Subject: Die sorter for small LED and semiconductor makers

Hello,

We build test equipment for LED and small-signal dies and sell it through dealers. Our customers test whole wafers and then need the good dies sorted by grade. We want a sorter that takes dies off a diced wafer, following its grade map, and sets them on tacky film, one film for each grade. We expect to sell 150 a year. Making one should cost no more than €30,000. Dealers replace worn parts on site with hand tools.

Wafers are up to 6 inch, on film in standard grip rings: 210 mm outside, 195 mm inside, 6 mm high. A mounted ring may weigh 0.2 kg. Two should wait in the machine while a third is sorted, and a power or air failure must not drop one. We need at least 12 grades at a time, with every die set down the same way round.

Typical dies are 1 mm LEDs and silicon up to 1.5 mm square and 0.2 mm thick. For these we want 10,000 an hour. Pieces up to 1 g may go slower. Some films hold hard: allow 15 N from below over 2 mm. The dies are sensitive to static.

The machine may be 1250 mm wide, 1500 mm deep when not attended and 1850 mm high, screen included. Upper floors limit it to 700 kg. It gets 230 V single phase on a 20 A circuit, of which it may draw 2.8 kW, air at 0.5 MPa and vacuum at -80 kPa.

The operator works at the machine with a keyboard, a mouse and a 19 inch monitor with VESA 100 holes. The keyboard's support must take 100 N from resting hands. Nobody may reach moving parts, and the guards must stay locked until everything has stopped (EN ISO 14119, EN 60204-1).

Regards

# The design

**What 360 ms allows**

10,000 dies an hour is 360 ms a die, and each die has to travel from the wafer to its film. A linear carrier over the 420 mm that I end up with would need 4 × 0.42 / 0.055² = 555 m/s² to cross in 55 ms. A light arm on a vertical spindle does it by turning 180°, so I take a swing arm.

With a top speed of 6,500°/s, a 55 ms swing needs 4,150 rad/s². Torque then acts for 109 ms of the 360, so its effective value is 0.55 of the peak. A 1.3 kW servo gives 8.3 N·m continuously and 23 N·m at peak. It can therefore use 15 N·m each time, which allows 15 / 4,150 = 3.6 g·m² for everything that turns. Blade and nozzle take about 0.7 of that, because the blade is 7075 aluminium, tapered and drilled. Hub, coil, spindle, coupling and the motor's rotor must fit in the rest.

The nozzle moves on a small guide on the hub, driven by a 6 N voice coil, so the current sets the placing force. Two swings take 110 ms, four strokes of 6 mm at 300 mm/s about 100, and the push from below 30. That leaves 120 ms for vacuum and settling.

**Two tables that must not meet**

The wafer table needs 150 × 150 mm of travel to bring every die of an unexpanded 6 inch wafer to one pick point. Half the travel and a half turn of the wafer would also reach them all, but half the dies would then land the wrong way round. The turn stays, only to set the rows straight.

The arm is 210 mm long, so pick and place lie 420 apart. With both tables at the near ends of their travel, the wafer plate's edge is at x = -9 and the bin plate's at x = 3: 12 mm of air, or 5 once both have run on to their stops. An arm 6 mm shorter would close that, and a longer one costs inertia.

The bins stand in two columns of eight. Three columns would carry the bin table 98 mm into the wafer plate's space, and the arm would have to grow by about 50. Sixteen nests hold fifteen blocks and leave one free. The table's 200 × 470 travel reaches each film to within 5 mm of its edge. I sort grade by grade from the map, so this table normally steps only one die place. A change of bin can take over a second.

**One drive, six times**

Linear motors would be quicker, but the cost target rules them out. A step of 1.5 mm at 10 m/s² takes 24 ms, less than one swing. So a 100 W servo turns a 12 mm ball screw. At a lead of 5 it gives 2π × 0.32 × 0.9 / 0.005 = 360 N, and a bin table of about 11 kg needs 110 N. Spinning up its longest screw takes 130 N more, and the motor's rotor adds to that, but the motor gives about three times its rated torque for a moment. Both tables, the loader's traverse and the bin camera share motor, bracket, bearings and nut holder. That makes 900 brackets a year of one pattern, and a short spares list for the dealers. The loader's traverse has a lead of 10.

**Reaching the film from below**

The wafer sits in a belt-driven drum in a plate that reaches out from the side, so the ejector can stand on the base inside it. The drum's bore of 186 leaves 93 - 75 = 18 mm beside the pick point, and the ejector's seal has a radius of 14. The needle rests 1 mm under the film, so an eccentric of 1 mm would lift a die by only 1. A stepper turns one of 1.5 mm, whose stroke of 3 mm takes the needle 2 above the film. Against 15 N and a return spring of up to 19.5 N it needs 34.5 N × 1.5 mm = 0.052 N·m, and the drive gives 0.6.

Stops on the axes alone would let the table run 75√2 = 106 mm out in the corners, into the ejector. A fixed urethane ring of 57 therefore stands in the plate's bore of 211 and meets it at (211 - 57) / 2 = 77 in every direction. Crushed flat it holds at 81, while the drum reaches the seal at 81.7, or at 80.7 with the ejector jacked 1 mm over: the ring's wall must get thinner before release.

**Rings in store**

An outboard cassette, at least as wide as a ring, would take the 1134 mm machine past 1250. So a three-slot drawer stands inside the left bay, in front of the bridge. A loader on the bridge carries the rings. Its jaws grip with 45 N over a 7.5 mm rim, 0.34 N·m, and a 0.2 kg ring held 97.5 mm off its middle needs 0.19. The lift has a spring brake, and a non-return valve keeps air in the jaws.

**Structure and skin**

A solid iron slab of 950 × 820 × 70 would weigh 390 kg, over half the allowance. I cast the base in iron with an 18 mm deck on ribs, and cast the columns and bridge too. At 150 a year the patterns pay, and iron damps better than a weldment. The castings ask for draft, rounded pockets and 2 to 3 mm of stock on the machined faces. The base stands on four rubber pads in a welded frame of 50 mm tube.

Carriages, drive brackets and camera arms are milled aluminium, as their faces align the axes. Bin blocks are moulded in polycarbonate: 2,250 a year justify a simple two-plate mould. Nearly all of the skin is laser-cut and folded sheet, which needs no press tools.

A 614 mm cover hinged upward at 1309 would reach 1923, over the height limit. Each cover slides under the roof instead. To shut, it comes 446 forward and tilts down 41° on torque hinges. The monitor stands on the roof. A fixed keyboard shelf would make the machine 1512 deep, so the tray runs on ball slides and goes in when nobody is there.

Five solenoid bolts lock the covers and the tray. The safety relay first has the drives brake, then removes their torque, and only then releases the bolts. Two ionising blowers, earth leads and a wrist-strap socket deal with charge.

**Leads, assembly and service**

The looms of loader and tables run in energy chains. Most bend at a radius of 55, nine diameters of a 6 mm motor cable; the one for the wafer's turn holds thinner leads and bends tighter. The arm's tube and two leads arch freely from the hub to a fixed bracket.

The frame is welded, drilled and coated first. Then come the electrics, the base, the tables and ejector, the columns and bridge, the loader, cameras and head, and last the skin. Each column stands on one round and one diamond pin, because two round pins 155 apart would bind. Each table bed does the same, with its pins 60 apart. The head's lower bearing goes on the spindle before the housing, so that no press force passes through its balls. Needle and nozzle are each held by one set screw.

**Check against the brief**

- Volume: the processes suit 150 a year. Cost: not costed, and due before release.
- Rings, two waiting: met, three slots. Wafers to 6 inch: open, as expanded film spreads them past the table's 150 mm; the buyer must say how far, and the travel, the stop ring and the room round the ejector must follow. Filling the drawer means opening a cover, which stops the machine.
- Ring of 0.2 kg: met at rest by the sum above; the controller holds the lift to 4 m/s², which brings the 0.19 N·m to 0.27 of the jaws' 0.34. A stop on its brake is harder, and past 7.5 m/s² the jaws lose the ring, so its rate must be worked out; that, and drawing a ring out of the drum against its ball plunger, are to be tested. Power or air failure: missed in a long one, as the jaws hold only while the trapped air lasts; a short one is to be tested. A spring must close the jaws with the same 45 N and air must open them, which takes a stronger cylinder, a valve that vents it when power fails, and more room on the lift.
- 12 grades: met, 15. Same way round: met, each turns by 180°.
- 10,000 an hour: to be tested. Small grades will run slower.
- Grip in the swing: a 1 mg silicon die pulls outward with 2.8 mN, and the nozzle holds 80 kPa × 0.196 mm² = 15.7 mN. With 0.9 mN more from the acceleration, at right angles to that, it needs a friction coefficient of 0.19: to be tested.
- 1 g: met at rest, 9.8 mN against 15.7. The controller raises and lowers such a piece at no more than 2 m/s², and swings it at no more than 90°/s and 2 rad/s². That pulls sideways with 0.67 mN, and with the 5.9 mN left over it needs a friction coefficient of 0.11: to be tested.
- 15 N over 2 mm: the force is there, but the needle rises to just 2 × 1.5 - 1 = 2 mm above the film. That leaves nothing for tolerances, so the cam needs more throw.
- Size: met at 1134 wide, 1351 deep with the tray in and 1665 high. But the machine only runs with the tray bolted out, 1512 deep; for unattended runs the tray must lock when in. With the sprung bolts asked for below, the tray must go in before the machine is switched off.
- Mass: about 600 kg by estimate, to be weighed.
- Supply: not shown. Servos, computer, monitor and 24 V supply are rated at 2,565 W; losses on top must be worked out against 2.8 kW. That is 12.2 A at a power factor of 1, but the drives' rectifiers draw more, so the current on the 20 A circuit is to be tested. Air and vacuum are used as supplied.
- 100 N on the tray: to be tested. The deck under it is safe at 64 MPa against DC01's 140, but the ball slides lie flat and I have no rating for them that way, and the tray will droop. Their maker must rate them so, or others replace them.
- VESA 100: met, M4 at 100 × 100. Static: to be tested.
- Guards: missed in two cases, otherwise to be assessed. The bolts spring back when their current fails, so a mains failure can unlock a cover while the arm still coasts. The relay also frees them 0.2 s after a stop, braked or not: it must wait for standstill. All five must be thrown by a spring and drawn back by current, with a release by tool for a dead machine. Each must also be held back until its guard is in place, or a cover could lie on its sprung bolts and pass as locked; whether bolts of that kind fit at the covers' corners and the tray is still to be checked. The model that follows still lacks the new bolts and jaws and the other changes that I ask for here, and I won't release it until all are in.
- Hand-tool service: met for needle, nozzle and motors. The ejector's bushes and the drum's bearing are bonded and the spindle's bearings pressed in, so those units are changed whole.

Two more weak spots are mine. The bridge sits on two round pins 902 apart and the head on two 142 apart, and some pairs will bind and need fitting until one pin of each is a diamond. The arm's buffers have not been proven against a run at full speed: it brings ½ × 0.0036 × 113² = 23 J, a mean 1,900 N over all 12 mm of one, so larger dampers must replace them.

design.py (build123d, millimetres) builds the pieces and their assembly, and ends with product, the parts list, where each made piece names the folder of its shop programs. Its other words: bodies: what moves as one, the first standing still; joins: how the copies of a body hold; joints: a tree, each at 0 in the pose drawn; stops: copies that meet at the end of a range; couples: gears, screws, belts and cables; followers: pushed along until they touch; springs: their two ends; cables: drawn only; order: each copy with the way it comes from, and how far; show: about six seconds of the product at work; carries: the load of its use; yearly: how many are made in a year; spec: the ratings, loads, sizes and flows of such a product; drives: what moves each axis; tools: tool points with their payload. Part 1 of 7:

FILE: design.py
"""Die sorter: a wafer table and a bin table under a swing arm, with a loader on the bridge, in a sloped two-bay hood."""
import math
from collections import defaultdict, namedtuple
from contextlib import contextmanager, nullcontext

from build123d import *


def grid(across, along):
    return [(a, b) for a in across for b in along]


def both(size, about=0):
    return (about - size, about + size)


def row(count, pitch, about=0):
    return [about + (k - (count - 1) / 2) * pitch for k in range(count)]


def ring(diameter, angles, about=(0, 0)):
    return [(about[0] + diameter / 2 * math.cos(math.radians(a)), about[1] + diameter / 2 * math.sin(math.radians(a))) for a in angles]


def moved(points, a=0, b=0):
    return [(p + a, q + b) for p, q in points]


# ---------------------------------------------------------------- sizes

# Materials and finishes
ALU = ("aluminium 6061-T6", "aluminium")
ALU_BLACK = ("aluminium 6061-T6", "black anodised")
ALU_HARD = ("aluminium 7075-T6", "aluminium")
TURNED_BLUE_GREY = ("mild steel S235", "#7f889c paint")
BRONZE = ("phosphor bronze", "bronze")
DARK = ("steel DC01", "#303134 paint")
BOARD = ("FR4", "green plastic")
IRON = ("cast iron", "#2c2e30 paint")
IRON_BRIGHT = ("cast iron", "cast iron")
FRAME_STEEL = ("mild steel S235", "#303134 paint")
ALU_LIGHT = ("aluminium 6061-T6", "#8f8e86 anodised")
WHITE = ("steel DC01", "#d6d5cd paint")
BLUE_GREY = ("steel DC01", "#7f889c paint")
BLACK = ("steel DC01", "#1c1c1e paint")
ZINC = ("steel DC01", "zinc steel")
STAINLESS = ("stainless steel 304", "stainless steel")
TURNED = ("stainless steel 303", "stainless steel")
SHAFT_STEEL = ("steel C45", "blackened steel")
ACETAL = ("acetal (POM)", "white plastic")
NYLON = ("PA12", "#d6d5cd paint")
SMOKED = ("acrylic", "#3c4048 plastic")
RUBBER = ("rubber NBR", "black rubber")
ALU_SAND = ("aluminium 6061-T6", "#b9b2a0 anodised")
BLUE_PC = ("PC", "#0a2f6e plastic")
ALU_SHEET = ("aluminium 5052-H32", "aluminium")
SPRING_STEEL = ("spring steel", "steel")
ALU_GREY = ("aluminium 6061-T6", "#59606e anodised")
ALU_GOLD = ("aluminium 6061-T6", "#8a7433 anodised")
YELLOW_ZINC = ("steel DC01", "#a8955a zinc")
ALU_BLUE_GREY = ("aluminium 5052-H32", "#7f889c paint")
BLACK_PLATE = ("mild steel S235", "#1c1c1e paint")
ZINC_PLATE = ("mild steel S235", "zinc steel")
BLACK_NYLON = ("PA12", "black plastic")
MAGNETIC_STAINLESS = ("stainless steel 430", "stainless steel")

# Metric screws
CLEARANCE = {2: 2.4, 2.5: 2.9, 3: 3.4, 4: 4.5, 5: 5.5, 6: 6.6, 8: 9, 10: 11}
COUNTERBORE = {2: 4.4, 2.5: 5, 3: 6.5, 4: 8, 5: 10, 6: 11, 8: 15, 10: 18}
CAP_HEAD = {2: 3.8, 2.5: 4.5, 3: 5.5, 4: 7, 5: 8.5, 6: 10, 8: 13, 10: 16}
KEY = {2: 1.5, 2.5: 2, 3: 2.5, 4: 3, 5: 4, 6: 5, 8: 6, 10: 8}
PITCH = {2: 0.4, 2.5: 0.45, 3: 0.5, 4: 0.7, 5: 0.8, 6: 1, 8: 1.25, 10: 1.5, 16: 2}
LEAD_IN, CLINCH_HOLE = 0.5, 5.4
TIGHT = 0.02  # the interference of a light press fit, on top of the oversize of a bought pin or bush
IRON_TIGHT = 0.01  # less in cast iron, which cracks
BOND = 0.02  # the play of a pin that is set with retaining compound
NIP = 0.1  # a bearing stands so far out of its seat, so that its cap clamps it
CLIP_REACH, CLIP_RISE, CLIP_BORE = 17, 9.5, 15  # a loom clip's eye, from its screw
DOWELS = {3: 8, 5: 16, 6: 20}  # ISO 2338 pins and their lengths: pressed into one piece, a slip fit in the other
DIAMOND_PLAY, DIAMOND_LAND = 0.03, 1  # a diamond pin's head is so much under its hole, and bears on two lands so wide
PLUNGER_BALL, PLUNGER_OUT = 2.5, 0.6  # of an M4 ball plunger, whose ball stands out 0.8 when it is free
BARREL, BARREL_PITCH, BARREL_LENGTH = 5, 0.5, 30  # a home sensor
SLIDE_Y, SLIDE_H, SLIDE_TRAVEL, SLIDE_HOLES, RUNNER_HOLES = (6, 236), 12.7, 190, (20, 110, 200), (35, 110, 185)  # a ball slide, of the keyboard tray and of the cassette
CHAIN_D, CHAIN_RISE, CHAIN_END, CHAIN_HALF, CHAIN_HOLES = 16, 8.5, 24, 19, grid((0,), both(9))  # an energy chain, its middle over what it lies on, and its end link
CHAIN_R = 55  # its bend: 9 diameters of a servo's motor cable

# The levels and lines that everything is laid out from
BASE_Z = 640  # top of the cast base
FILM_Z = 860  # the film of the wafer and of the bin blocks
WORK_Y = 505
SWING_X, ARM_REACH = 2, 210  # pick and place lie so far apart that the two tables cannot meet
PICK_X = SWING_X - ARM_REACH
WAFER_LENS_X, BIN_LENS_X = -130, 190  # the bin camera's axis takes it on to the place point

# The welded frame
TUBE, TUBE_WALL = 50, 5  # the wall takes one diameter of M5 thread
FRAME_HALF, FRAME_FRONT, FRAME_REAR = 530, 128, 1288
FRAME_FOOT, FRAME_TOP = 110, 790
FRAME_X, FRAME_Y = FRAME_HALF - TUBE / 2, (FRAME_FRONT + FRAME_REAR) / 2
CROSS_LENGTH, SIDE_LENGTH = 2 * (FRAME_HALF - TUBE), FRAME_REAR - FRAME_FRONT - 2 * TUBE
LOW_Z, BEARER_Z, TOP_Z, LINTEL_Z = FRAME_FOOT + TUBE / 2, 525, FRAME_TOP - TUBE / 2, 732  # the middles of the rails
FLOOR_Z = FRAME_FOOT + TUBE
FLOOR_RAILS = (FRAME_FRONT + TUBE / 2, 590, FRAME_REAR - TUBE / 2)
BEARERS = (260, 900)
SIDE_HOLES, CROSS_HOLES, TOP_HOLES = row(3, 480), row(3, 400), both(480) + both(270)
SEAT_T, PAD_T, FOOT_PLATE_T = 15, 5, 10
CASTER_X, CASTER_HOLES = 85, grid(both(21), both(21))
DECK_BAR, DECK_BAR_Y, DECK_BAR_TOP = (950, 40, 30), 149, 787  # it also shuts the gap under the apron against fingers
FRONT_LEADS = (400, 772)  # where the controls' leads pass it
DECK_SCREWS, STAY_SCREWS = row(3, 130, -250), grid((-22,), both(11, FLOOR_RAILS[0]))
FRAME_EARTH = [(300, FRONT_LEADS[1])]  # in the deck bar

# Cabinet doors
DOOR_HALF, DOOR_GAP, DOOR_Y, DOOR_DEPTH, DOOR_Z, DOOR_T = 535, 3, 100, 20, (122, 700), 1.5
DOOR_PIVOT, DOOR_SWING, LUG_T = (523, 110), 100, 6
STOP_PIN, STOP_LEVER = (6, 16), 25
DOOR_STOP = ring(DOOR_DEPTH + STOP_PIN[0], (DOOR_SWING - 90,), ring(2 * STOP_LEVER, (DOOR_SWING + 180,))[0])[0]  # from the pivot to the pins that the open door meets
DOOR_LAP = 18  # the left door's lip behind the right one
DOOR_EARTH = [(470, 112)]  # in the bottom flange
CATCH_X, CATCH_HALF, STRIKE_T = 100, 22, 3  # the magnetic catches and their strike plates
LUG_Z = (DOOR_Z[0] - 1.6 - LUG_T, DOOR_Z[1] + 1)
LOCK = [(55, 613)]
LOCK_LENGTH, CAM_T, CAM_REACH, KEEPER = 28.3, 3, 45, (40, 5, 113)
PANEL_T = 1.5
FANS, INLET, ISOLATOR, AIR_INLETS = grid(both(250), (380,)), [(-400, 230)], [(-400, 640)], grid((380, 420), (230,))  # in the rear panel
REAR_EARTH, SIDE_EARTH_Z = [(-440, 300)], 400
FAN_HOLES = grid(both(52.5), both(52.5))

# The cast base
BASE_HALF, BASE_Y, BASE_H, BASE_DECK, BASE_RIB = 475, (185, 1005), 70, 18, 14
BASE_BAYS = (((BASE_Y[0], 440), row(3, 230)), ((440, 700), row(4, 230)), ((700, BASE_Y[1]), row(3, 230)))  # each bay's limits and its ribs
BASE_BOLTS, FOOT_PAD, FOOT_RISE = grid(both(435), BEARERS), 30, 4
CAST_STOCK = 3
CABLE_SLOT = ((-205, -35), (780, 850))
WAFER_STAGE, BIN_STAGE = (-322, 344), (193, 524)  # the middles of the lower beds
COLUMN_X, COLUMN_WIDTH, COLUMN_BOLTS, COLUMN_DOWELS = 451, 46, (757, 980), (790, 945)
EJECTOR_HOLES = [(-30, -14), (-30, 42), (30, -14), (30, 6)]
STORE_STAND, STORE_STAND_AT, STORE_STAND_FOOT = (60, 40), (-444, 695), (76, 16)  # its section, its middle, and its foot's depth and height
STORE_FOOT_BOLTS, STORE_TOP_BOLTS = (moved(grid(both(20), both(y)), *STORE_STAND_AT) for y in (30, 12))
VALVE_AT, REGULATOR_AT = (-300, 680), (463, 450)
VALVE_HOLES, REGULATOR_HOLES = moved(grid((0,), both(42)), *VALVE_AT), moved(grid((0,), (28, 48)), *REGULATOR_AT)
BASE_CLIP, BASE_EARTH = Pos(-430, 621, 0) * Rot(0, 0, 90), [(-260, 850)]  # the clip holds the wafer table's looms

# The screw drive that all linear axes share: x runs from the motor's flange along the screw, z up from the floor that it stands on
AXIS_Z, DECK_Z = 22, 44  # the screw's axis, and the underside of the carriage
AXIS = [(0, AXIS_Z)]
SERVO, SERVO_LENGTH, SERVO_PILOT, SERVO_SHAFT = 40, 85, 30, 8  # standard 40 mm flange
SERVO_HOLES = ring(46, (45, 225))
SCREW_D, SCREW_COUPLING = 12, (20, 26)
THRUST_PAIR, TAIL_BEARING = (8, 22, 14), (6, 19, 6)  # bore, outside, width
BRACKET_LENGTH, BRACKET_HALF, BRACKET_TOP = 61, 28, 42
BRACKET_HOLES = grid((22, 52), both(22))
CAP_T, CAP_HOLES = 3, grid(both(16), (0,))
BUMPER, SCREW_NUT_H = 6, 6.5
NUT_D, NUT_FLANGE, NUT_HOLDER = 24, 8, 28
NUT_HOLES = ring(32, (30, 150, 210, 330))
HOLDER_HOLES = grid((0,), both(16))
OVERRUN, SENSOR_LEAD = 5, 2  # beyond each end of the travel: the bumper, and where the limit sensor trips
FIRST_STOP = 92 + OVERRUN  # the carriage's middle when it is nearest the motor
TAIL_GAP, TAIL_LENGTH = NUT_HOLDER // 2 + OVERRUN + BUMPER, 14  # from the carriage's middle at the far end to the tail block
TAIL_HOLES = grid((TAIL_LENGTH / 2,), both(20))
SENSOR_Y, SENSOR_HEAD = 19, 11  # a limit sensor's screw, and its head from that
SHORT_TRAVEL, BIN_TRAVEL, INDEX_TRAVEL, LOADER_TRAVEL = 150, 200, 470, 660

# The table stages
BED_HALF, BED_FLOOR, BED_H, CHANNEL_HALF, BED_EXTRA = 65, 10, 30, 32, 156
RAIL_Y, RAIL_WIDTH, RAIL_H, GUIDE_H, RAIL_PITCH = 48, 15, 12.5, 24, 60  # size 15 profile rail
RAIL_EXTRA, RAIL_SHOULDER, BED_DOWELS = 116, 2, both(30)
GUIDE_SPOTS, GUIDE_HOLES = grid(both(30), both(RAIL_Y)), grid((0,), both(13))
CARRIAGE_HALF, CARRIAGE_T = 55, 12
CARRIAGE_TOP = DECK_Z + CARRIAGE_T
STAGE_H = BED_FLOOR + CARRIAGE_TOP
LOAD_HOLES, RISER_HOLES = grid(both(18), both(46)), grid(both(45), (-15,))

# The tables' energy chains: from the middle of an X bed's underside. Each fixed end lies at the middle of the travel
TOW_T, TOW_HALF, TOWED_AT, TOWED_Z = 3, 22, (-108, 142), 2 * CHAIN_R - STAGE_H
TOW_SCREWS = grid(both(13, TOWED_AT[0]), (RAIL_Y,))
CHAIN_ENDS = {name: (x + TOWED_AT[0], y + BED_EXTRA / 2 - FIRST_STOP + TOWED_AT[1]) for name, (x, y) in (("wafer y", WAFER_STAGE), ("bin y", BIN_STAGE))}
TURN_CHAIN, TURN_TOWED = (-60, 93), (-174, -87)  # the turn's chain: its end on the wafer's tow plate, and that under the wafer plate, from the middle of the ring

# Wafer table: from the middle of the ring, z from the X carriage's top
WAFER_X_AT = 7  # the X carriage from its first stop
WAFER_AT = (PICK_X + SHORT_TRAVEL / 2 - WAFER_X_AT, WORK_Y)
WAFER_Z = BASE_Z + 2 * STAGE_H
ROOT = (WAFER_STAGE[0] + (SHORT_TRAVEL + BED_EXTRA) / 2 - FIRST_STOP - WAFER_X_AT - WAFER_AT[0], WAFER_STAGE[1] + BED_EXTRA / 2 - FIRST_STOP - WAFER_AT[1])
ROOT_HOLES = [(-a, -b) for a, b in LOAD_HOLES + RISER_HOLES if b < 0]
RISER_H, WAFER_PLATE_T, RING_D = 36, 16, 248
RING_BEARING = (200, 216, 8)
CLAMP_HOLES = ring(234, range(30, 360, 60))
DRUM_BORE, DRUM_TOP = 186, FILM_Z - WAFER_Z - RISER_H - WAFER_PLATE_T - NIP
DRUM_TEETH, PINION_TEETH, BELT_PITCH, BELT_Z = 136, 16, 5, (8, 17)  # HTD 5M
DRUM_D, PINION_D = (round(teeth * BELT_PITCH / math.pi - 1.14, 1) for teeth in (DRUM_TEETH, PINION_TEETH))
DRUM_WAIST, GROOVE_D, GROOVE_DEPTH = (6.5, 18), 3.2, 2.1
TURN_MOTOR, TURN_SEAT_T = [(-154.5, 0)], 4  # for a belt of 150 teeth
BELT_TAKE_UP = 3  # each stepper slides so far in its slots, to tension its belt
STEPPER, STEPPER_LENGTH, STEPPER_HOLES = 42, 40, grid(both(15.5), both(15.5))  # NEMA 17
HOOP_D, HOOP_BORE, HOOP_T, FILM_T = 210, 195, 6, 0.08  # standard grip ring for 6 inch wafers: its two hoops keep the film expanded
DRUM_RIM, DRUM_SEAT, SEAT_PLAY = 232, DRUM_TOP - HOOP_T, 0.3
JAW_NOTCH, JAW_NOTCH_Z, DRUM_PLUNGER = 50, 24, [(0, DRUM_SEAT + 2.1)]
HOME_ANGLE, HOME_R, HOME_NOTCH = 240, 113, 6  # the turn's home sensor, and the notch of the drum's rim that it finds
TURN_SENSOR = ring(2 * HOME_R, (HOME_ANGLE,))

# Bin table
BIN, BIN_H, BIN_WALL = (108, 59), 56, 2.5
BIN_SPOTS = grid(row(2, 110), row(8, 61))
BIN_X_AT, BIN_Y_AT = 115, 297
SPACER_T, NEST_T, NEST_HALF = 22, 10, (109, 246)
ISLAND_H, ISLAND_LEAD, ISLAND_GAP, ISLAND_R = 6, 2, 5, 4  # the gap is on the two sides that the thrust pins stand on
SKIRT = [size / 2 - BIN_WALL - round((ISLAND_H - ISLAND_LEAD) * math.tan(math.radians(1)), 2) for size in BIN]  # a block's inner walls, where the island meets them
THRUST_PIN, THRUST_BODY = (3, 4), (6, 7)  # diameter and height
KEY_PIN, KEY_NOTCH = (25, (BIN[1] - BIN_WALL) / 2), (6, 4)

# Ejector: from the pick point on the base
EJECTOR_H, CAM_Z, CAM_D, CAM_THROW = 120, 45, 20, 1.5
EJECTOR_Y, EJECTOR_HALF, EJECTOR_FOOT, EJECTOR_FOOT_HALF = (-24, 56), 22, 10, 37.5
CAM_SHOULDER = 12  # where the bearings' common bore ends
CAM_BEARING, ROLLER = (8, 16, 5), (3, 10, 4)
EJECTOR_SHAFT, BUSH, BUSH_FLANGE = 5.99, (6.03, 10, 12), (12, 1.5)  # the shaft is 6 g6; in bores of 6.03 H7 it has 0.034 to 0.054 of play
GUIDE_BUSH_FLAT, GUIDE_BUSH_SUNK = 3.9, 4.5  # the seat of its flange, under the column's top
ROLLER_Z = CAM_Z + CAM_D / 2 - CAM_THROW + ROLLER[1] / 2
TAPPET_TOP, SHAFT_TOP, GUIDE_PIN_Z, COLUMN_TOP, CAP_TOP = 90, 196, 76, 196, FILM_Z - BASE_Z - 0.05
CAP_SEAT, CAP_SHIM = COLUMN_TOP - 14, 0.5  # the shim is chosen to bring the cap to the film
STUB, COLLET_H, COLLET_SCREW_Z, NEEDLE = 6, 14, 11, (0.7, 17)  # the needle stands on the shaft's threaded stub
COLLET_D, COLLET_CROSS, DOG = 8, 4.15, (1, 0.75)  # the depth of the set screw's hole; its dog point, which reaches the needle beyond the full thread
TAPPET_SENSOR = [(0, TAPPET_TOP + CAM_THROW)]
EJECTOR_SHIFT, JACK, JACK_HOLES = 1, (30, 12, 10), grid(both(10), (0,))  # four jack screws move the ejector so far each way, to bring the needle under the nozzle
JACK_GAP = EJECTOR_SHIFT + 0.5
JACKS = [Pos(0, sum(EJECTOR_Y) / 2, 0) * Rot(0, 0, angle) * Pos(0, ((EJECTOR_Y[1] - EJECTOR_Y[0]) / 2, EJECTOR_FOOT_HALF)[k % 2] + JACK_GAP + JACK[1] / 2, 0) for k, angle in enumerate(range(0, 360, 90))]
EJECTOR_MOTOR = [(51.6, CAM_Z)]  # for a belt of 82 teeth
MOTOR_PLATE_T, MOTOR_PLATE_HOLES = 4, grid(both(14), both(24, CAM_Z))
COLUMN_HOLES = ring(32, range(45, 360, 90))
SPRING_TOP = EJECTOR_H - BUSH_FLANGE[1]
PORT_Z, FORK_ABOVE, GUIDE_SLOT = 139, 5.5, (7, 3.6, 3.5)  # the slot's length, width and depth

# The wafer table's round stop: from the pick point on the base. The bore of the wafer plate meets it, whichever way the table comes
PICK_RADIUS, PLATE_BORE = SHORT_TRAVEL / 2, RING_BEARING[1] - 5
STOP_RING = (PLATE_BORE - 2 * (PICK_RADIUS + 2), 4, 6)  # outside, wall and height: it touches 77 off centre, and crushed flat holds at 81; the drum would meet the film seal at 81.7
STOP_POST, STOP_Y, STOP_ARM_T, STOP_EYE = (50, 60, 146), 140, 20, 30
STOP_BOLTS, STOP_DOWELS = moved(((-11, -17), (11, 17)), 0, STOP_Y), moved(((15, -20), (-15, 20)), 0, STOP_Y)
STOP_Z = STOP_POST[2] + STOP_ARM_T + 2.5  # the ring's underside

# Wafer store
STORE_AT = (-400, 548, 874)  # the middle of the rings, on the cassette's floor, which passes 10 over the dies and stands in front of the bridge
HAND_OVER = (-170, STORE_AT[1])  # where the table takes a ring from the loader: 57 from the ejector, and 20 clear of the cassette
CASSETTE_T, CASSETTE_HALF, CASSETTE_WINDOW = 3, 119, ((0, 82), both(88))
STORE_X, STORE_Y, STORE_T, STORE_TOP = (-505, -410), (430, 715), 10, STORE_AT[2] - CASSETTE_T - SLIDE_H  # the store's floor ends 11 short of the drum's way
STORE_SLIDES, CASSETTE_SENSOR = grid(both(27.5, sum(STORE_X) / 2), (STORE_AT[1] - sum(SLIDE_Y) / 2,)), [(sum(STORE_X) / 2, STORE_AT[1] + CASSETTE_HALF - 3)]
STORE_LENGTH, STORE_H, STORE_SUNK = HOOP_D, 42, 4.8
STORE_SLOTS, STORE_GROOVE, STORE_PLAY, STORE_DETENT = row(3, 13, 17), 8, 0.5, 10  # the detents stand so far past the widest of a ring
BRACKET_T, BRACKET_BEND = 6, 8  # of the regulator's stand
STORE_HOLES = grid(both(70), both(HOOP_D / 2 + 7))

# The bridge: its rails lie on two lands, its screws on the plate above each of them
BRIDGE_HALF, BRIDGE_Z, BRIDGE_Y, BRIDGE_T, LAND_H = 495, (912, 1266), 671, 25, 31
BRIDGE_BOLTS, BRIDGE_DOWELS = grid(both(COLUMN_X), (1040, 1098, 1226)), grid(both(COLUMN_X), (1252,))
LEDGE_Z, LEDGE_R, LEDGES = BASE_Z + 20, 10, ((726, COLUMN_BOLTS[0] + 7), (COLUMN_BOLTS[1] - 7, 1012))  # the seats of the columns' bolts
COLUMN_STOCK = 2
CLAMP_DOWN_HOLES = [(815, BASE_Z + 15), (925, BASE_Z + 15), (745, BRIDGE_Z[1] - 14)]  # they hold the casting on the mill
SMALL_RAIL_WIDTH, SMALL_RAIL_H, SMALL_GUIDE_H, SMALL_PITCH = 12, 8, 13, 25  # size 12 miniature rail
RAILS_BELOW = (42, 92)  # the rails' distances below their screw
LOADER_SCREW, LOADER_RAILS, LOADER_AT = (-327, 1047), (35, 47.5), 395  # the motor's flange (x, z); the rails' holes and middle; the carriage from its first stop
SCAN_SCREW, SCAN_RAILS, SCAN_AT = (457, 1234), (15, 302.5), 105
LONG_GUIDE_HOLES, SHORT_GUIDE_HOLES = grid(both(10), both(10)), grid(both(7.5), both(10))
SLIDE_T, SMALL_GUIDE_THREAD = 10, 3.5
END_PLATE, END_PLATE_HOLES = ((492, 534), (1092, 1208)), grid((462, 478), (SCAN_SCREW[1] - sum(RAILS_BELOW) / 2,))
SHELF_X, SHELF_Y, SHELF_Z, SHELF_T, SHELF_HOLES = (-350, -225), 634, 1122, 2, grid((-338, -290), (1138,))
FLOW_SENSOR_AT, FLOW_SENSOR, FLOW_SENSOR_HOLES = (-256, 651), (30, 30, 28), grid(both(10), (0,))

# The loader's energy chain, behind the bridge
TROUGH_X, TROUGH_Y, TROUGH_Z, TROUGH_T = (-360, 80), (706, 752), (870, 1027), 2
TROUGH_HOLES, LOADER_CHAIN = grid(row(3, 190, -140), (1044,)), (56, 728)  # and the chain's fixed end
TOW_X, TOW_Z, TOW_HOLES = (-56, -12), (896, TROUGH_Z[0] + 2 * CHAIN_R), grid((-30, -18), (906,))  # x from the carriage's middle

# Loader lift: from the face of the loader's carriage, x about its middle
LIFT_RAIL_X, LIFT_RAIL_Z, LIFT_MOTOR_X, LIFT_Y = -42, 992, 48, -22
LIFT_HEAD_Z, LIFT_HEAD_H, LIFT_MOTOR_Z = 1099, 25, 1117.5
LIFT_HEAD_HOLES = grid(both(19.5), (1112,))
LIFT_Z, JAW_BELOW, LIFT_RANGE = 1006, 62, (-92, 60)  # the slide's middle; the lower jaw's top under it
BRAKED_LENGTH, LIFT_TAKE_UP = 125, (-3.5, 1)  # the motor slides in to take its belt, and out to tension it
LIFT_SCREW_LENGTH, GUARD_H, GUARD_HOLES = 201, 23.5, grid((-21.5,), both(6, LIFT_Y))
GRIPPER_HOLES = grid((-21,), (-36, -22))
CYLINDER_X, CYLINDER_Y, CYLINDER_Z, JAW_GAP, JAW_STROKE = -49.5, -29, (18.5, 42.5), 9, 4  # the jaws meet a ring after 2.9
JAW_GUIDES, JAW_TIP = grid((0,), both(8)), -87  # the jaws take a ring 40 to the rear of its middle
JAW_REACH, JAW_ANGLE = 85, 22  # their tips from the ring's middle, and where they cross the drum's rim
CYLINDER_HOLES = grid(both(9, CYLINDER_Y), (sum(CYLINDER_Z) / 2,))

# Cameras
LENS_D, CLAMP_Z, CLAMP_REACH, CLAMP_SLIT, ARM_T = 30, (1122, 1146), 34, 1.5, 12
ARM_Z, CLAMP_HOLES_Y = (1172, 1212), (-9, 17)
ARM_HOLES_Z = (1181, 1203)
LIGHT_Z, CAMERA_Z = 1012, 1235
LIGHT_SCREW_Z, LENS_GROOVE_D = 46, 28  # the light's set screws stand in a groove round the lens
CARRIAGE_FACE = BRIDGE_Y - DECK_Z - SLIDE_T
WAFER_ARM_X, SCAN_ARM_X = WAFER_LENS_X - CLAMP_REACH - ARM_T / 2, -25
TUBE_STAY_T, TUBE_STAY_Y, TUBE_STAY_TIE = 1.5, WORK_Y - 20, grid(both(5, -210), (1105,))
VIEW_X, PRISM, PRISM_Z, LENS_Z = PICK_X - WAFER_LENS_X, 20, 1016, 1040  # the periscope that takes the wafer camera's view to the pick point
PERISCOPE_X, PERISCOPE_HALF, PERISCOPE_Z = (VIEW_X - 26, 26), 20, (1008, 1042, 1066)
PERISCOPE_SCREWS, FLAT_LIGHT_H, FLAT_LIGHT_HOLES = grid((PERISCOPE_X[0] + 5, PERISCOPE_X[1] - 5), (PRISM_Z + PRISM / 2,)), 14, grid(both(19), (0,))

# The head: about the swing axis
BIG_SERVO, BIG_SERVO_HOLES = 130, ring(145, range(45, 360, 90))  # standard 130 mm flange
HEAD_PLATE_Z, HEAD_CHEEK_T = (1072, 1090), 12
HEAD_PLATE_HOLES, HEAD_PLATE_DOWELS, HEAD_CHEEK_Z = grid((-30, 0, 30), (1078,)), grid(both(15), (1078,)), (1186, 1224)
HEAD_CHEEK_X = both((BIG_SERVO + HEAD_CHEEK_T) / 2)
HOUSING_HOLES, HOUSING_Z = ring(76, range(0, 360, 90)), 965
SPINDLE_BEARING, SPINDLE_BEARINGS_Z, SWING_COUPLING = (15, 32, 9), (965, 988), (44, 48)
SPINDLE_THREAD = (997, 1004)
HUB_Z, HUB_LEG, HUB_HOLES = (939, 947), (-36, -26), grid(both(11), both(11))
LUG_HALF, BUFFER, BUFFER_AT = 10, 12, (25, sum(HUB_Z) / 2)  # the hub's lug meets a buffer on each cheek, 2.4 degrees past the swing's range
COIL_X, SWING_ARM_Z, NOZZLE_TIP, NOZZLE_RANGE = 34, (872, 882), 864, (-4.5, 2.5)  # it passes a die on the film by 0.8
ARM_GUIDE_Z, ARM_GUIDE_HOLES = 905, grid(both(5), both(7.5))  # size 9 miniature rail
ARM_BLOCK, UPRIGHT_T = 29, 5.5
ARM_STOPS = [(-7.5, ARM_GUIDE_Z + way * (ARM_BLOCK + 3) / 2 + end) for way, end in zip((-1, 1), NOZZLE_RANGE)]  # two screws whose tips the block meets
SPRING_X, ANCHOR_EYE = 12, 6.5
ARM_SPRING = HUB_Z[0] - SWING_ARM_Z[1] - 2 * ANCHOR_EYE
LEAD_REACH, LEAD_RISE, LEAD_BORE = 10, 5.5, 7.5  # a lead clip's eye, from its screw
HUB_CLIP = [(24, sum(HUB_Z) / 2)]
HEAD_BRACKET_T, HEAD_BRACKET_Y, HEAD_BRACKET_Z, HEAD_BRACKET_HOLES = 3, -120, (955, 1000, 1065), grid(both(22, -5), (1079,))  # its lower edge, its wings' top, its shelf
BRACKET_CLIP, CONDUIT_CLIP = [(56, 992)], [(-65, 985)]
HEAD_VALVE, HEAD_VALVE_AT, HEAD_VALVE_HOLES = (50, 40, 16), (-5, 1028), grid(both(10), (0,))
CONDUIT_STAY_T, CONDUIT_STAY_X, CONDUIT_STAY_CLIP = 3, 46, [(90, -8)]  # from the middle of the left blower
DUCT_COVER, DUCT_HOLES = (60, 110, 30), grid((0,), both(62))
LEFT_DUCT = (-459, 1178)
HOSE_CLIP, REAR_CLIP = [(-385, 1166)], [(133, 1215)]  # for the looms of head and bin camera

# The hood; s is -1 on the left and 1 on the right
HANDS, OUT, IN = {-1: "Left", 1: "Right"}, {-1: "-x", 1: "+x"}, {-1: "+x", 1: "-x"}
HOOD_HALF, HOOD_REAR, HOOD_T = 563, 1300, 1.5
WALL_X, CHAMFER = HOOD_HALF - HOOD_T, 15
ROOF_Z, ROOF_FRONT, ROOF_HALF, ROOF_T, ROOF_LIP, SLOPE = 1345, 485, 515, 2, 22, 41
ON_SLOPE = Pos(0, ROOF_FRONT, ROOF_Z) * Rot(SLOPE, 0, 0)  # y runs up the slope from the roof's edge, z out of it
CHEEK_END, LIP_DEPTH, LIP_WIDTH, LIP_END = -618, 30, 17, -95  # along the slope, and into it
LIP_X, LIP_HOLES, NOSE_SCREW, SWITCH_AT = 505, (-415, -432, -550, -568), -606, -150
ROOF_SCREWS = grid((560, 950, 1250), (ROOF_Z - 14,))
CHEEK_SCREWS = grid((FRAME_X,), [FRAME_Y + y for y in TOP_HOLES])
REAR_SCREWS = grid((HOOD_HALF - 15,), (850, 1070, 1290))
RIB_Y, RIB_Z, RIB_H, RIB_HOLES = (280, 1270), 990, 20, (490, 530)
LEDGE_X, LEDGE_Y = 498, (72, 225)
RIGHT_DUCT = (525, 1135)
CHEEK_EARTH, ROOF_EARTH, BACK_EARTH = [(545, 1080)], [(-120, 1200)], [(-120, 900)]

# Ionising blowers
BLOWER, BLOWER_X, STAY_T = (60, 120, 116), 412, 5
BLOWERS = {-1: (455, 1005, 20), 1: (350, 1042, 58)}  # each one's middle (y, z) and its tilt
STAY_OUTLINES = {-1: [(581, 1030, 10), (690, 1005, 10), (622, 866, 10), (462, 930, 10)], 1: [(406, 1068, 10), (562, 1003, 10), (510, 862, 10), (345, 862, 10), (334, 961, 10)]}
BLOWER_HOLES = grid(both(12), (0,))

# Bay covers: each pulls forward on a slider with four shoes, and then tilts down about the axle in the slider's ears
COVER_X, COVER_TOP, COVER_LENGTH, COVER_TAIL = (83, 510), 1325, 614, 9
COVER_HALF = (COVER_X[1] - COVER_X[0]) / 2
AXLE_Y, AXLE_Z, COVER_TRAVEL = 914, 1309, 446
TRACK_X, TRACK_FRONT, TRACK_DEPTH, TRACK_NOSE_Z = 80, 453, 66, 1337
TRACK_SCREWS, TRACK_SHIFT = grid((TRACK_X - 13,), row(3, 300, 860)), 2  # an inner track is set to its cover in slots
SLIDER_HALF, SLIDER_Y, SLIDER_T, AXLE_FLATS = 191.8, (14, 214), 3, 8
EAR_FLATS, AXLE_HALF, AXLE_THREAD = AXLE_FLATS + 0.03, COVER_HALF - HOOD_T - 0.1, 12  # the axle slips through both hinges and the slider's ears between them
SHOE, SHOES_Y, SHOE_HOLES, SHOE_FLANGE = (30, 14), (46, 196), grid(both(8), (0,)), 3
SHOE_REACH = ROOF_HALF - sum(COVER_X) / 2 + 0.3 - SLIDER_HALF  # from the slider, through the track, to the shoe's flange
KEY_Y, KEY_HOLES = -114, grid(both(10), (0,))  # the key of the tongue switch
BOLT_CASE, BOLT_FLANGE, BOLT_SCREWS = (38, 22, 32), (66, 4), grid(both(26), (0,))  # the solenoid bolts of covers and tray
BOLT_D, BOLT_PROUD, BOLT_STROKE, BOLT_HOLE = 8, 2, 20, 11
BOLT_AT, BOLT_STAY = (-570, -16), (-605, -535, -36)  # along the slope and out of it: a cover is bolted at both its front corners; the left stay's ends and its top
HINGE_HOLES = grid((-18, -32), (-1,))
REST_D, REST_Y = 14, 500
REST = [(REST_Y, COVER_TOP - LIP_DEPTH - REST_D / 2)]
WINDOW = (both(168), (-425, -65))
SKIRT_Y = 55  # behind the cover's front

# Post
POST_HALF, POST_TOP, POST_LENGTH, POST_SLOPE, FACETS, FACET_ANGLE = 77, (470, 1328.5), 466, 39.4, (29, 11), 20
ON_POST = Pos(0, *POST_TOP) * Rot(POST_SLOPE, 0, 0)
POST_STUDS, FACET_HOLES = grid(both(28), (510,)), grid((-6.5,), (38, 56))  # the latter in its left facet, from the lower end
FOOT_HALF, FOOT_SLOPE, FOOT_TOP, FOOT_NOSE = 72, 42, (130, 1043), (-12, 902)
ON_FOOT = Pos(0, *FOOT_TOP) * Rot(FOOT_SLOPE, 0, 0)
FOOT_SCREWS, POST_SCREW, POST_STAY_T = [(94, 993), (27, 933)], [(131, 1026)], 4

# Apron, sill and controls
APRON_HALF, APRON_Z, APRON_T, APRON_LEFT, APRON_RETURN, APRON_FLOOR = 565, (788, 892), 2, -6, 230, 126
APRON_SCREWS, APRON_EARTH = grid((60, 200), (840,)), [(530, 80)]
LOBE_X, LOBE_HALF, LOBE_Z = 382, 131, (706, 797, 843)  # its foot, its tips and its crown
EMO, ESD, TWIN, LAMP, USB = [(355, 765)], [(302, 764)], [(425, 765)], [(466, 763)], (527, 840)
USB_HOLES = grid((0,), both(14))
SILL_Z, SILL_Y, SILL_X, SILL_GAP, SILL_RIM = 905, (30, 197), (71, 497), (363, 52), 8
FIXTURE_X, FIXTURE_Y, FIXTURE_H = 388, (50, 194), 12
FIXTURE_HOLES = grid((FIXTURE_X,), (62, 80, 178))

# Monitor
MONITOR, MONITOR_TILT = (440, 55, 300), 8
ON_MONITOR = Pos(0, 560, 1368) * Rot(-MONITOR_TILT, 0, 0)
VESA = grid(both(50), both(50, MONITOR[2] / 2))  # VESA 100
STAND_T, STAND_HOLES, LEAD_HOLE = 4, grid(both(40), (650, 730)), [(0, 790)]

# The keyboard tray, as it stands pulled out
TRAY_OUT, TRAY_T, TRAY_NOSE = 145, 1.5, 7
TRAY_WORK = TRAY_OUT - SLIDE_TRAVEL  # for work it is pulled on to its stop: the joystick then stands in front of the shut cover
DECK_T, DECK_REAR, DECK_TIE_HOLES = 3, 238, grid(both(4, -128), (224,))
TRAY_X, TRAY_Y, TRAY_Z = (-495, -185, -10), (-TRAY_OUT, 62), (799.5, 825, 900)  # left, step, right; lower edge, shelf, deck
KEY_WINDOW, LED_WINDOW = ((-487, -197), (-116, 20)), ((-264, -218), (20, 31))
KEYBOARD, KEY_PITCH, KEYBOARD_Z = (284, 132, 16), 17.5, 875
CUP_AT, CUP_D, CUP_MOUTH, CUP_H, CUP_FLOOR = (-154, 22), 62, 54, 32, 8
MOUSE_AT, MOUSE_HEADING, PAD_H = (-116, -62), 130, 3
TRAY_LIP = 9  # behind the mouse shelf: low enough to pass the brake's punch
TRAY_LEADS = [(CUP_AT[0] + 60, TRAY_Z[1] + 25)]  # where the leads leave
SLIDE_X, TRAY_FLOOR = (-435, -70), DECK_BAR_TOP + DECK_T + SLIDE_H
TRAY_BOLT = [(TRAY_Y[1] + TRAY_WORK + BOLT_D / 2 + 0.5, 845)]  # there a bolt goes in behind its rear wall

# Electrics and air. On the mounting plate x is the machine's, y is the height and z points out of the plate
FLOOR_T, FLOOR_HALF = 1.5, 478
PLATE_Y, PLATE_T, PLATE_HALF, PLATE_TOP = 568, 4, 460, 495
ON_PLATE = Plane.XZ.offset(-PLATE_Y).location
DRIVE_LEVEL, RAIL_LEVEL = 395, 235
SERVO_AXES = ("wafer y", "wafer x", "traverse", "lift", "camera", "bin x", "bin y")
SERVO_DRIVE, SWING_DRIVE, SMALL_DRIVE = (40, 140, 130), (85, 140, 170), (28, 112, 75)
DRIVE_X = {**dict(zip(SERVO_AXES, row(7, 52, -265))), "swing": -30, "wafer turn": 50, "ejector": 90, "nozzle": 130}
DIN_RAIL, DIN_HOLES, PLATE_EARTH = (-440, 170), grid(row(4, 190, -140), (RAIL_LEVEL,)), [(-440, 190)]
MODULES = {"Mains terminals": ((-405,), 30, 50, 45), "Breaker": ((-360,), 36, 85, 70), "Mains filter": ((-305,), 45, 110, 90), "Contactor": ((-245, -195), 45, 77, 86),
           "Branch breakers": ((-110,), 108, 85, 70), "Safety relay": ((-20,), 45, 100, 115), "Power supply": ((50,), 63, 125, 114), "Rail terminals": ((125,), 60, 50, 45)}  # x of each copy, width, height, depth
BOARD_SIZE, BOARD_AT, BOARD_T, BOARD_LIFT = (250, 100), (310, DRIVE_LEVEL), 1.6, 8
BOARD_HOLES, BOARD_HOLE, BOARD_CORNER = grid(row(3, 119), both(44)), 3.2, 3
SENSOR_PLUGS, OUTPUT_PLUGS = grid(row(10, 10.5, -58.5) + row(10, 10.5, 58.5), (41,)), grid(row(4, 20, -47) + row(4, 20, 47), (-41,))
BOARD_SUPPLY, BOARD_BUS = (-113, 0), (113, -4)
COMPUTER, COMPUTER_AT = (330, 340, 170), (-130, 1030)
COMPUTER_HOLES = grid(both(COMPUTER[0] / 2 + 10), both(120))
TANK_AT, TANK_D, TANK_LENGTH, TANK_HOLES = (330, 1000), 110, 260, grid(both(70), both(80))
FLOOR_EARTH = [(-420, 680)]
REGULATOR_Z = 805
REGULATOR_SCREWS = grid(both(9), (0,))


# ---------------------------------------------------------------- features
WAYS = {"+x": (1, 0, 0), "-x": (-1, 0, 0), "+y": (0, 1, 0), "-y": (0, -1, 0), "+z": (0, 0, 1), "-z": (0, 0, -1)}
CUT = Mode.SUBTRACT
HANGING = (Align.CENTER, Align.CENTER, Align.MAX)
STANDING = (Align.CENTER, Align.CENTER, Align.MIN)
CENTRE, HERE = [(0, 0)], [Pos()]


def face(side, level, points=CENTRE):
    """Places on the face that looks toward side, z pointing out of it. Points are (x, y), (x, z) or (y, z)."""
    k = "xyz".index(side[1])
    return [Plane((*p[:k], level, *p[k:]), x_dir=(0, 1, 0) if k == 0 else (1, 0, 0), z_dir=WAYS[side]).location for p in points]


def upon(place, spots):
    return [place * spot for spot in spots]


def block(x, y, z, mode=Mode.ADD, corner=0, along=Axis.Z, edge=0):
    """A box between the limits x, y and z; its edges along one axis rounded (corner) or bevelled (edge)."""
    box = Solid.make_box(*(abs(b - a) for a, b in (x, y, z)), Plane((min(x), min(y), min(z))))
    if corner:
        box = box.fillet(corner, box.edges().filter_by(along))
    if edge:
        box = box.chamfer(edge, None, box.edges().filter_by(along))
    add(box, mode=mode)


def boss(spots, d, height):
    with Locations(*spots):
        Cylinder(d / 2, height, align=STANDING)


def hole(spots, d, depth):
    with Locations(*spots):
        Cylinder(d / 2, depth, align=HANGING, mode=CUT)


def tapped(spots, size, depth):
    hole(spots, size, depth)


def screw_hole(spots, size, depth, sunk=0):
    hole(spots, CLEARANCE[size], depth)
    if sunk:
        hole(spots, COUNTERBORE[size], sunk)


def dowel_hole(spots, d, depth=None, tight=0):
    """Reamed; unless a depth is given, for half of the pin."""
    hole(spots, d - tight, depth or DOWELS[d] / 2 + 2)


def seat(spots, d, depth):
    """A fitting bore with its lead-in."""
    hole(spots, d, depth)
    with Locations(*spots):
        Cone(d / 2, d / 2 + LEAD_IN, LEAD_IN, align=HANGING, mode=CUT)


def outline(points):
    """A face through corners (a, b) or (a, b, radius)."""
    clockwise = sum(a[0] * b[1] - a[1] * b[0] for a, b in zip(points, [*points[1:], points[0]])) < 0
    with BuildSketch(mode=Mode.PRIVATE) as sketch:
        Polygon(*[p[:2] for p in points[::-1 if clockwise else 1]], align=None)
        for p in points:
            if len(p) > 2:
                fillet(sketch.vertices().sort_by_distance((*p[:2], 0))[0], p[2])
    return sketch.sketch.face()


def prism(axis, limits, points, mode=Mode.ADD):
    """An outline in the other two coordinates, extruded between limits along axis."""
    plane = {"x": Plane.YZ.offset(limits[0]), "y": Plane.XZ.offset(-limits[0]), "z": Plane.XY.offset(limits[0])}[axis]
    extrude(plane * outline(points), limits[1] - limits[0], dir=WAYS["+" + axis], mode=mode)


def turned(profile, mode=Mode.ADD):
    """A section of (diameter, z) or (diameter, z, radius) points, revolved about Z."""
    revolve(Plane.XZ * outline([(p[0] / 2, *p[1:]) for p in profile]), Axis.Z, mode=mode)


def sleeve(outer, bore, z0, z1):
    with BuildPart() as piece:
        turned([(bore, z0), (outer, z0), (outer, z1), (bore, z1)])
    return piece.part


def hexagon(spots, flats, height, mode=Mode.ADD):
    for spot in spots:
        extrude(spot * outline(ring(flats / math.cos(math.pi / 6), range(0, 360, 60))), height, mode=mode)


def threads(spots, size, depth, male=False, pitch=None):
    """The threads of a bought piece, from each spot down into it."""
    return [{"male": male, "d": size, "pitch": pitch or PITCH[size], "from": tuple(s.position), "to": tuple((s * Pos(0, 0, -depth)).position)} for s in spots]


# A leg of a flange. Its length runs between the sharp corners of the outer face, and is a pair if it tapers; each end may splay (grow) or be cut back (trim).
Leg = namedtuple("Leg", "angle length grow trim radius", defaults=((0, 0), (0, 0), None))


def folded(plane, corners, t, flanges):
    """A sheet t thick whose outer face lies in plane, with its corners clockwise.
    flanges gives the legs on the edge that starts at a corner. A positive angle folds inward."""
    def setback(leg):
        return ((leg.radius or t) + t * (leg.angle > 0)) * math.tan(math.radians(abs(leg.angle) / 2))

    flanges = {k: [Leg(*leg) for leg in legs] for k, legs in flanges.items()}
    count, points = len(corners), [Vector(*p[:2]) for p in corners]
    ways = [(points[(k + 1) % count] - points[k]).normalized() for k in range(count)]
    inset = [setback(flanges[k][0]) if k in flanges else 0 for k in range(count)]
    rim, starts, ends = [], {}, {}
    for k, p in enumerate(points):
        before, after = (p + Vector(ways[i].Y, -ways[i].X) * inset[i] for i in (k - 1, k))
        turn = ways[k - 1].cross(ways[k]).Z
        if abs(turn) > 1e-6:
            before = after = before + ways[k - 1] * ((after - before).cross(ways[k]).Z / turn)
        relief = t if turn > -1e-6 else 0.3 if inset[k] and inset[k - 1] else 0
        ends[(k - 1) % count], starts[k] = before - ways[k - 1] * relief, after + ways[k] * relief
        rim += [(v.X, v.Y, *corners[k][2:]) for v in ([before] if before == after else [before, after])]
    extrude(plane * outline(rim), t, dir=-plane.z_dir)
    for k, legs in flanges.items():
        width = (ends[k] - starts[k]).length
        at = plane.location * Plane(starts[k], x_dir=ways[k], z_dir=(0, 0, 1)).location
        for leg, onward in zip(legs, [*legs[1:], None]):
            at, width = at * Pos(leg.trim[0], 0, 0), width - sum(leg.trim)
            pivot = -t - (leg.radius or t) if leg.angle > 0 else leg.radius or t
            section = Face(Wire.make_polygon([(0, 0, 0), (width, 0, 0), (width, 0, -t), (0, 0, -t)]))
            add(at * Solid.revolve(section, abs(leg.angle), Axis((0, 0, pivot), (-math.copysign(1, leg.angle), 0, 0))))
            at = at * Pos(0, 0, pivot) * Rot(-leg.angle, 0, 0) * Pos(0, 0, -pivot)
            first, last = (length - setback(leg) - (setback(onward) if onward else 0) for length in (leg.length if isinstance(leg.length, tuple) else both(0, leg.length)))
            extrude(at * outline([(0, 0), (-leg.grow[0], first), (width + leg.grow[1], last), (width, 0)]), t, dir=-Plane(at).z_dir)
            width += sum(leg.grow)
            at, width = at * Pos(-leg.grow[0], first, 0) * Rot(0, 0, math.degrees(math.atan2(last - first, width))), math.hypot(width, last - first)


def rectangle(across, along):
    """Clockwise from the lower left: edge 0 is the left, 1 the upper, 2 the right and 3 the lower one."""
    return [(across[0], along[0]), (across[0], along[1]), (across[1], along[1]), (across[1], along[0])]


def facing_front(y):
    return Plane.XZ.offset(-y)


def slot(spots, length, width, depth):
    with BuildSketch(mode=Mode.PRIVATE) as shape:
        SlotOverall(length, width)
    for spot in spots:
        extrude(spot * shape.sketch.face(), depth, dir=-Plane(spot).z_dir, mode=CUT)


def drafted(plane, points, height, draft, mode=Mode.ADD):
    """An outline that narrows by the draft as it rises from plane."""
    extrude(plane * outline(points), height, dir=plane.z_dir, taper=draft, mode=mode)


# ---------------------------------------------------------------- screws and bearings
def make_cap_screw(d, length):
    head, tip = CAP_HEAD[d], min(0.12 * d, 0.6)
    with BuildPart() as screw:
        turned([(0, -length), (d - 2 * tip, -length), (d, tip - length), (d, 0), (head, 0), (head, 0.9 * d), (0.9 * head, d), (0, d)])
        hexagon([Pos(0, 0, 0.45 * d)], KEY[d], d, CUT)
    return screw.part


def make_button_screw(d, length):
    head, tip = 1.9 * d, min(0.12 * d, 0.6)
    with BuildPart() as screw:
        turned([(0, -length), (d - 2 * tip, -length), (d, tip - length), (d, 0), (head, 0), (head, 0.08 * d), (0.9 * head, 0.22 * d), (0.8 * d, 0.55 * d), (0, 0.55 * d)])
        hexagon([Pos(0, 0, 0.2 * d)], 0.62 * d, d, CUT)
    return screw.part


def make_set_screw(d, length):
    with BuildPart() as screw:
        turned([(0, -length), (0.76 * d, -length), (d, 0.12 * d - length), (d, 0), (0, 0)])
        hexagon([Pos(0, 0, -0.5 * d)], d / 2, d, CUT)
    return screw.part


def make_dog_screw(d, length):
    with BuildPart() as screw:
        turned([(0, -length), (DOG[0], -length), (DOG[0], DOG[1] - length), (d, DOG[1] - length), (d, 0), (0, 0)])
        hexagon([Pos(0, 0, -0.5 * d)], d / 2, d, CUT)
    return screw.part

def make_nut(d, flats, height):
    corners = flats / math.cos(math.pi / 6) + 0.1
    with BuildPart() as nut:
        hexagon(HERE, flats, height)
        turned([(0, 0), (flats, 0), (corners, 0.12 * height), (corners, 0.88 * height), (flats, height), (0, height)], Mode.INTERSECT)
        tapped(face("+z", height), d, height)
    return nut.part


def make_clinch_nut():
    with BuildPart() as nut:
        turned([(4, -0.9), (CLINCH_HOLE, -0.9), (CLINCH_HOLE, 0), (7.9, 0), (7.9, 2), (4, 2)])
    return nut.part


def make_pin(d, length):
    with BuildPart() as pin:
        turned([(0, 0), (0.85 * d, 0), (d, 0.1 * d), (d, length - 0.1 * d), (0.85 * d, length), (0, length)])
    return pin.part


def make_diamond_pin(d, length):
    """Its lower half is a dowel's. The lands of its head look along x, so it leaves its hole free along y."""
    head, half, land = d - DIAMOND_PLAY, length / 2, DIAMOND_LAND / 2
    with BuildPart() as pin:
        turned([(0, 0), (0.85 * d, 0), (d, 0.1 * d), (d, half), (head, half), (head, length - 0.3 * d), (head - 2 * LEAD_IN, length), (0, length)])
        for s in both(1):
            prism("z", (half, length), [(-d / 2, s * land), (0, s * d / 3), (d / 2, s * land), (d / 2, s * d), (-d / 2, s * d)], CUT)
    return pin.part


def p_clip(reach, rise, bore, half, t, size):
    """The loom runs along y."""
    eye = [(reach, rise)]
    with BuildPart() as clip:
        block((-half, reach), both(half), (0, t))
        boss(face("+y", -half, eye), 2 * rise - 0.2, 2 * half)
        hole(face("+y", half, eye), bore, 2 * half)
        screw_hole(face("+z", t), size, t)
    return clip.part


def make_loom_clip():
    return p_clip(CLIP_REACH, CLIP_RISE, CLIP_BORE, 6, 1.9, 4)


def make_lead_clip():
    return p_clip(LEAD_REACH, LEAD_RISE, LEAD_BORE, 4, 1.5, 3)


def make_chain_end():
    """The chain leaves it along x."""
    with BuildPart() as link:
        block(both(CHAIN_END / 2), both(CHAIN_HALF), (0, CHAIN_D))
        block(both(CHAIN_END / 2), both(CHAIN_HALF - 3), (2.5, CHAIN_D), CUT)
        screw_hole(face("+z", 2.5, CHAIN_HOLES), 4, 2.5)
    return link.part


def make_plunger():
    """Its mouth is at z = 0, and looks down."""
    with BuildPart() as body:
        turned([(PLUNGER_BALL + 0.05, 0), (3.4, 0), (4, 0.4), (4, 9), (0, 9), (0, 5), (PLUNGER_BALL + 0.05, 5)])
        hexagon([Pos(0, 0, 7)], 2, 2, CUT)
    return body.part


def make_plunger_ball():
    with BuildPart() as ball:
        with Locations((0, 0, PLUNGER_BALL / 2 - PLUNGER_OUT)):
            Sphere(PLUNGER_BALL / 2)
    return ball.part


def make_home_sensor():
    """It senses at z = 0."""
    with BuildPart() as sensor:
        turned([(0, -BARREL_LENGTH), (BARREL, -BARREL_LENGTH), (BARREL, -0.3), (BARREL - 0.6, 0), (0, 0)])
    return sensor.part


def make_inner_ring(bore, outside, width):
    return sleeve(bore + 0.32 * (outside - bore), bore, 0, width)


def make_outer_ring(bore, outside, width):
    """With the balls and shields."""
    race, shield = bore + 0.72 * (outside - bore), bore + 0.32 * (outside - bore) + 0.1
    with BuildPart() as outer:
        turned([(race, 0), (outside, 0), (outside, width), (race, width), (race, width - 0.3), (shield, width - 0.3), (shield, 0.3), (race, 0.3)])
    return outer.part


# ---------------------------------------------------------------- frame and cabinet
def tube(length, top=(), side=()):
    """Along x about its middle, with M5 holes in its top and in its -y side, which are drilled and tapped in the welded frame."""
    with BuildPart() as piece:
        block(both(length / 2), both(TUBE / 2), both(TUBE / 2), corner=2 * TUBE_WALL, along=Axis.X)
        block(both(length / 2), both(TUBE / 2 - TUBE_WALL), both(TUBE / 2 - TUBE_WALL), CUT, corner=TUBE_WALL, along=Axis.X)
        for spots in (face("+z", TUBE / 2, grid(top, (0,))), face("-y", -TUBE / 2, grid(side, (0,)))):
            if spots:
                tapped(spots, 5, TUBE_WALL)
    return piece.part


def make_frame_leg():
    return tube(FRAME_TOP - FRAME_FOOT)


def make_side_rail():
    return tube(SIDE_LENGTH, side=SIDE_HOLES)


def make_top_rail():
    return tube(SIDE_LENGTH, top=TOP_HOLES, side=SIDE_HOLES)


def make_cross_rail():
    return tube(CROSS_LENGTH, top=CROSS_HOLES, side=row(2, 700) + [-100, 100])


def make_bearer():
    return tube(CROSS_LENGTH)


def make_base_seat():
    with BuildPart() as piece:
        block(both(30), both(15), (0, SEAT_T))
        tapped(face("+z", SEAT_T), 8, SEAT_T)
    return piece.part


def make_deck_bar():
    length, width, height = DECK_BAR
    with BuildPart() as bar:
        block(both(length / 2), both(width / 2), (-height, 0))
        tapped(face("+z", 0, moved(grid(DECK_SCREWS, (FLOOR_RAILS[0],)) + STAY_SCREWS, 0, -DECK_BAR_Y)), 5, 13)
        hole(face("-y", -width / 2, moved([FRONT_LEADS], 0, -DECK_BAR_TOP)), 22, width)
        tapped(face("+y", width / 2, moved(FRAME_EARTH, 0, -DECK_BAR_TOP)), 4, 11)
    return bar.part


def make_foot_plate():
    """The levelling foot stands under the leg, the caster beside it."""
    with BuildPart() as plate:
        prism("z", (-FOOT_PLATE_T, 0), [(-25, -25, 5), (-25, 25, 5), (40, 32), (CASTER_X + 32, 32, 5), (CASTER_X + 32, -32, 5), (40, -32)])
        tapped(HERE, 16, FOOT_PLATE_T)
        tapped(face("+z", 0, moved(CASTER_HOLES, CASTER_X)), 6, FOOT_PLATE_T)
    return plate.part


def make_levelling_foot():
    with BuildPart() as foot:
        turned([(0, 0), (76, 0), (76, 8), (40, 18), (16, 20), (16, 134), (14, 135), (0, 135)])
        hexagon([Pos(0, 0, 18)], 24, 14)
    return foot.part


def make_caster():
    with BuildPart() as caster:
        block(both(29), both(29), (-4, 0), corner=5)
        boss([Pos(0, 0, -16)], 42, 12)
        for y in ((-15, -12), (12, 15)):
            prism("y", y, [(-14, -15), (14, -15), (22, -60, 4), (2, -66, 4)])
        boss(face("+y", -12, [(12, -55)]), 12, 24)
        boss(face("+y", -11, [(12, -55)]), 65, 22)
        screw_hole(face("+z", 0, CASTER_HOLES), 6, 4)
    return caster.part


def make_damping_pad():
    with BuildPart() as pad:
        block(both(30), both(15), (0, PAD_T), corner=3)
        screw_hole(face("+z", PAD_T), 8, PAD_T)
    return pad.part


def make_door_lug():
    with BuildPart() as lug:
        prism("z", (0, LUG_T), [(-22, FRAME_FRONT - DOOR_PIVOT[1]), (-1, FRAME_FRONT - DOOR_PIVOT[1]), (26, -13, 5), (26, -31, 5), (9, -31, 5), (-22, 0)])
        tapped(face("+z", LUG_T), 8, LUG_T)
        hole(face("+z", LUG_T, [DOOR_STOP]), STOP_PIN[0] - TIGHT, LUG_T)
    return lug.part


def make_door_pivot():
    with BuildPart() as pivot:
        turned([(0, -9), (4.7, -9), (5.5, -8.6), (5.5, 0), (8, 0), (8, 10), (0, 10)])
        hexagon([Pos(0, 0, 6)], 4, 4, CUT)
    return pivot.part


def door(lock):
    flanges = {k: [(90, DOOR_DEPTH)] for k in range(4)}
    if not lock:
        flanges[0] = [(90, DOOR_DEPTH + 0.5), (-90, DOOR_LAP)]
    with BuildPart() as piece:
        folded(facing_front(DOOR_Y), rectangle((DOOR_GAP, DOOR_HALF), DOOR_Z), DOOR_T, flanges)
        hole(face("-z", DOOR_Z[0], DOOR_EARTH), 4, DOOR_T)
        hole(face("+z", DOOR_Z[1], [DOOR_PIVOT]), 5.8, DOOR_Z[1])
        if lock:
            hole(face("-y", DOOR_Y, LOCK), 19.2, DOOR_T)
        else:
            mirror(about=Plane.YZ, mode=Mode.REPLACE)
    return piece.part


def make_left_door():
    return door(False)


def make_right_door():
    return door(True)


def make_door_lock():
    with BuildPart() as lock:
        turned([(13.1, 0.5 - LOCK_LENGTH), (19, 0.5 - LOCK_LENGTH), (19, 0), (23, 0), (23, 2), (20, 4), (13.1, 4)])
    return lock.part


def make_lock_plug():
    with BuildPart() as plug:
        turned([(0, -LOCK_LENGTH), (13, -LOCK_LENGTH), (13, 4), (0, 4)])
        block(both(3), both(3), (0.1 - LOCK_LENGTH - CAM_T, -LOCK_LENGTH))
        block(both(4.5), both(1), (0, 4), CUT)
        tapped(face("-z", 0.1 - LOCK_LENGTH - CAM_T), 4, 10)
    return plug.part


def make_lock_cam():
    with BuildPart() as cam:
        block(both(9.5), (-9.5, CAM_REACH), (-CAM_T, 0), corner=8)
        block(both(3.05), both(3.05), (-CAM_T, 0), CUT)
    return cam.part


def make_lock_keeper():
    """Hangs from the lintel; the cam turns in behind it."""
    width, t, length = KEEPER
    with BuildPart() as keeper:
        block(both(width / 2), (-t, 0), (0, length), corner=8, along=Axis.Y)
    return keeper.part


def make_door_catch():
    with BuildPart() as catch:
        block(both(CATCH_HALF), (-18, 8), (0, FRAME_FRONT - DOOR_Y - DOOR_DEPTH), corner=3)
        screw_hole(face("+z", 8), 5, 8, sunk=4)
    return catch.part


def make_strike_plate():
    """Stands on the door's bottom flange, face to face with the catch"""
    with BuildPart() as strike:
        block(both(CATCH_HALF + 3), (-STRIKE_T, 0), (0, 22))
    return strike.part


def make_side_panel():
    with BuildPart() as panel:
        block(both((FRAME_REAR - FRAME_FRONT) / 2), (0, PANEL_T), (FRAME_FOOT + 2, FRAME_TOP - 2), corner=3, along=Axis.Y)
        screw_hole(face("-y", 0, grid(SIDE_HOLES, (LOW_Z, BEARER_Z, TOP_Z))), 5, PANEL_T)
        hole(face("-y", 0, [(0, SIDE_EARTH_Z)]), 4, PANEL_T)
        slot([s * Rot(0, 0, 90) for s in face("-y", 0, grid(row(24, 20, 200), (240,)))], 70, 6, PANEL_T)  # air inlet
    return panel.part
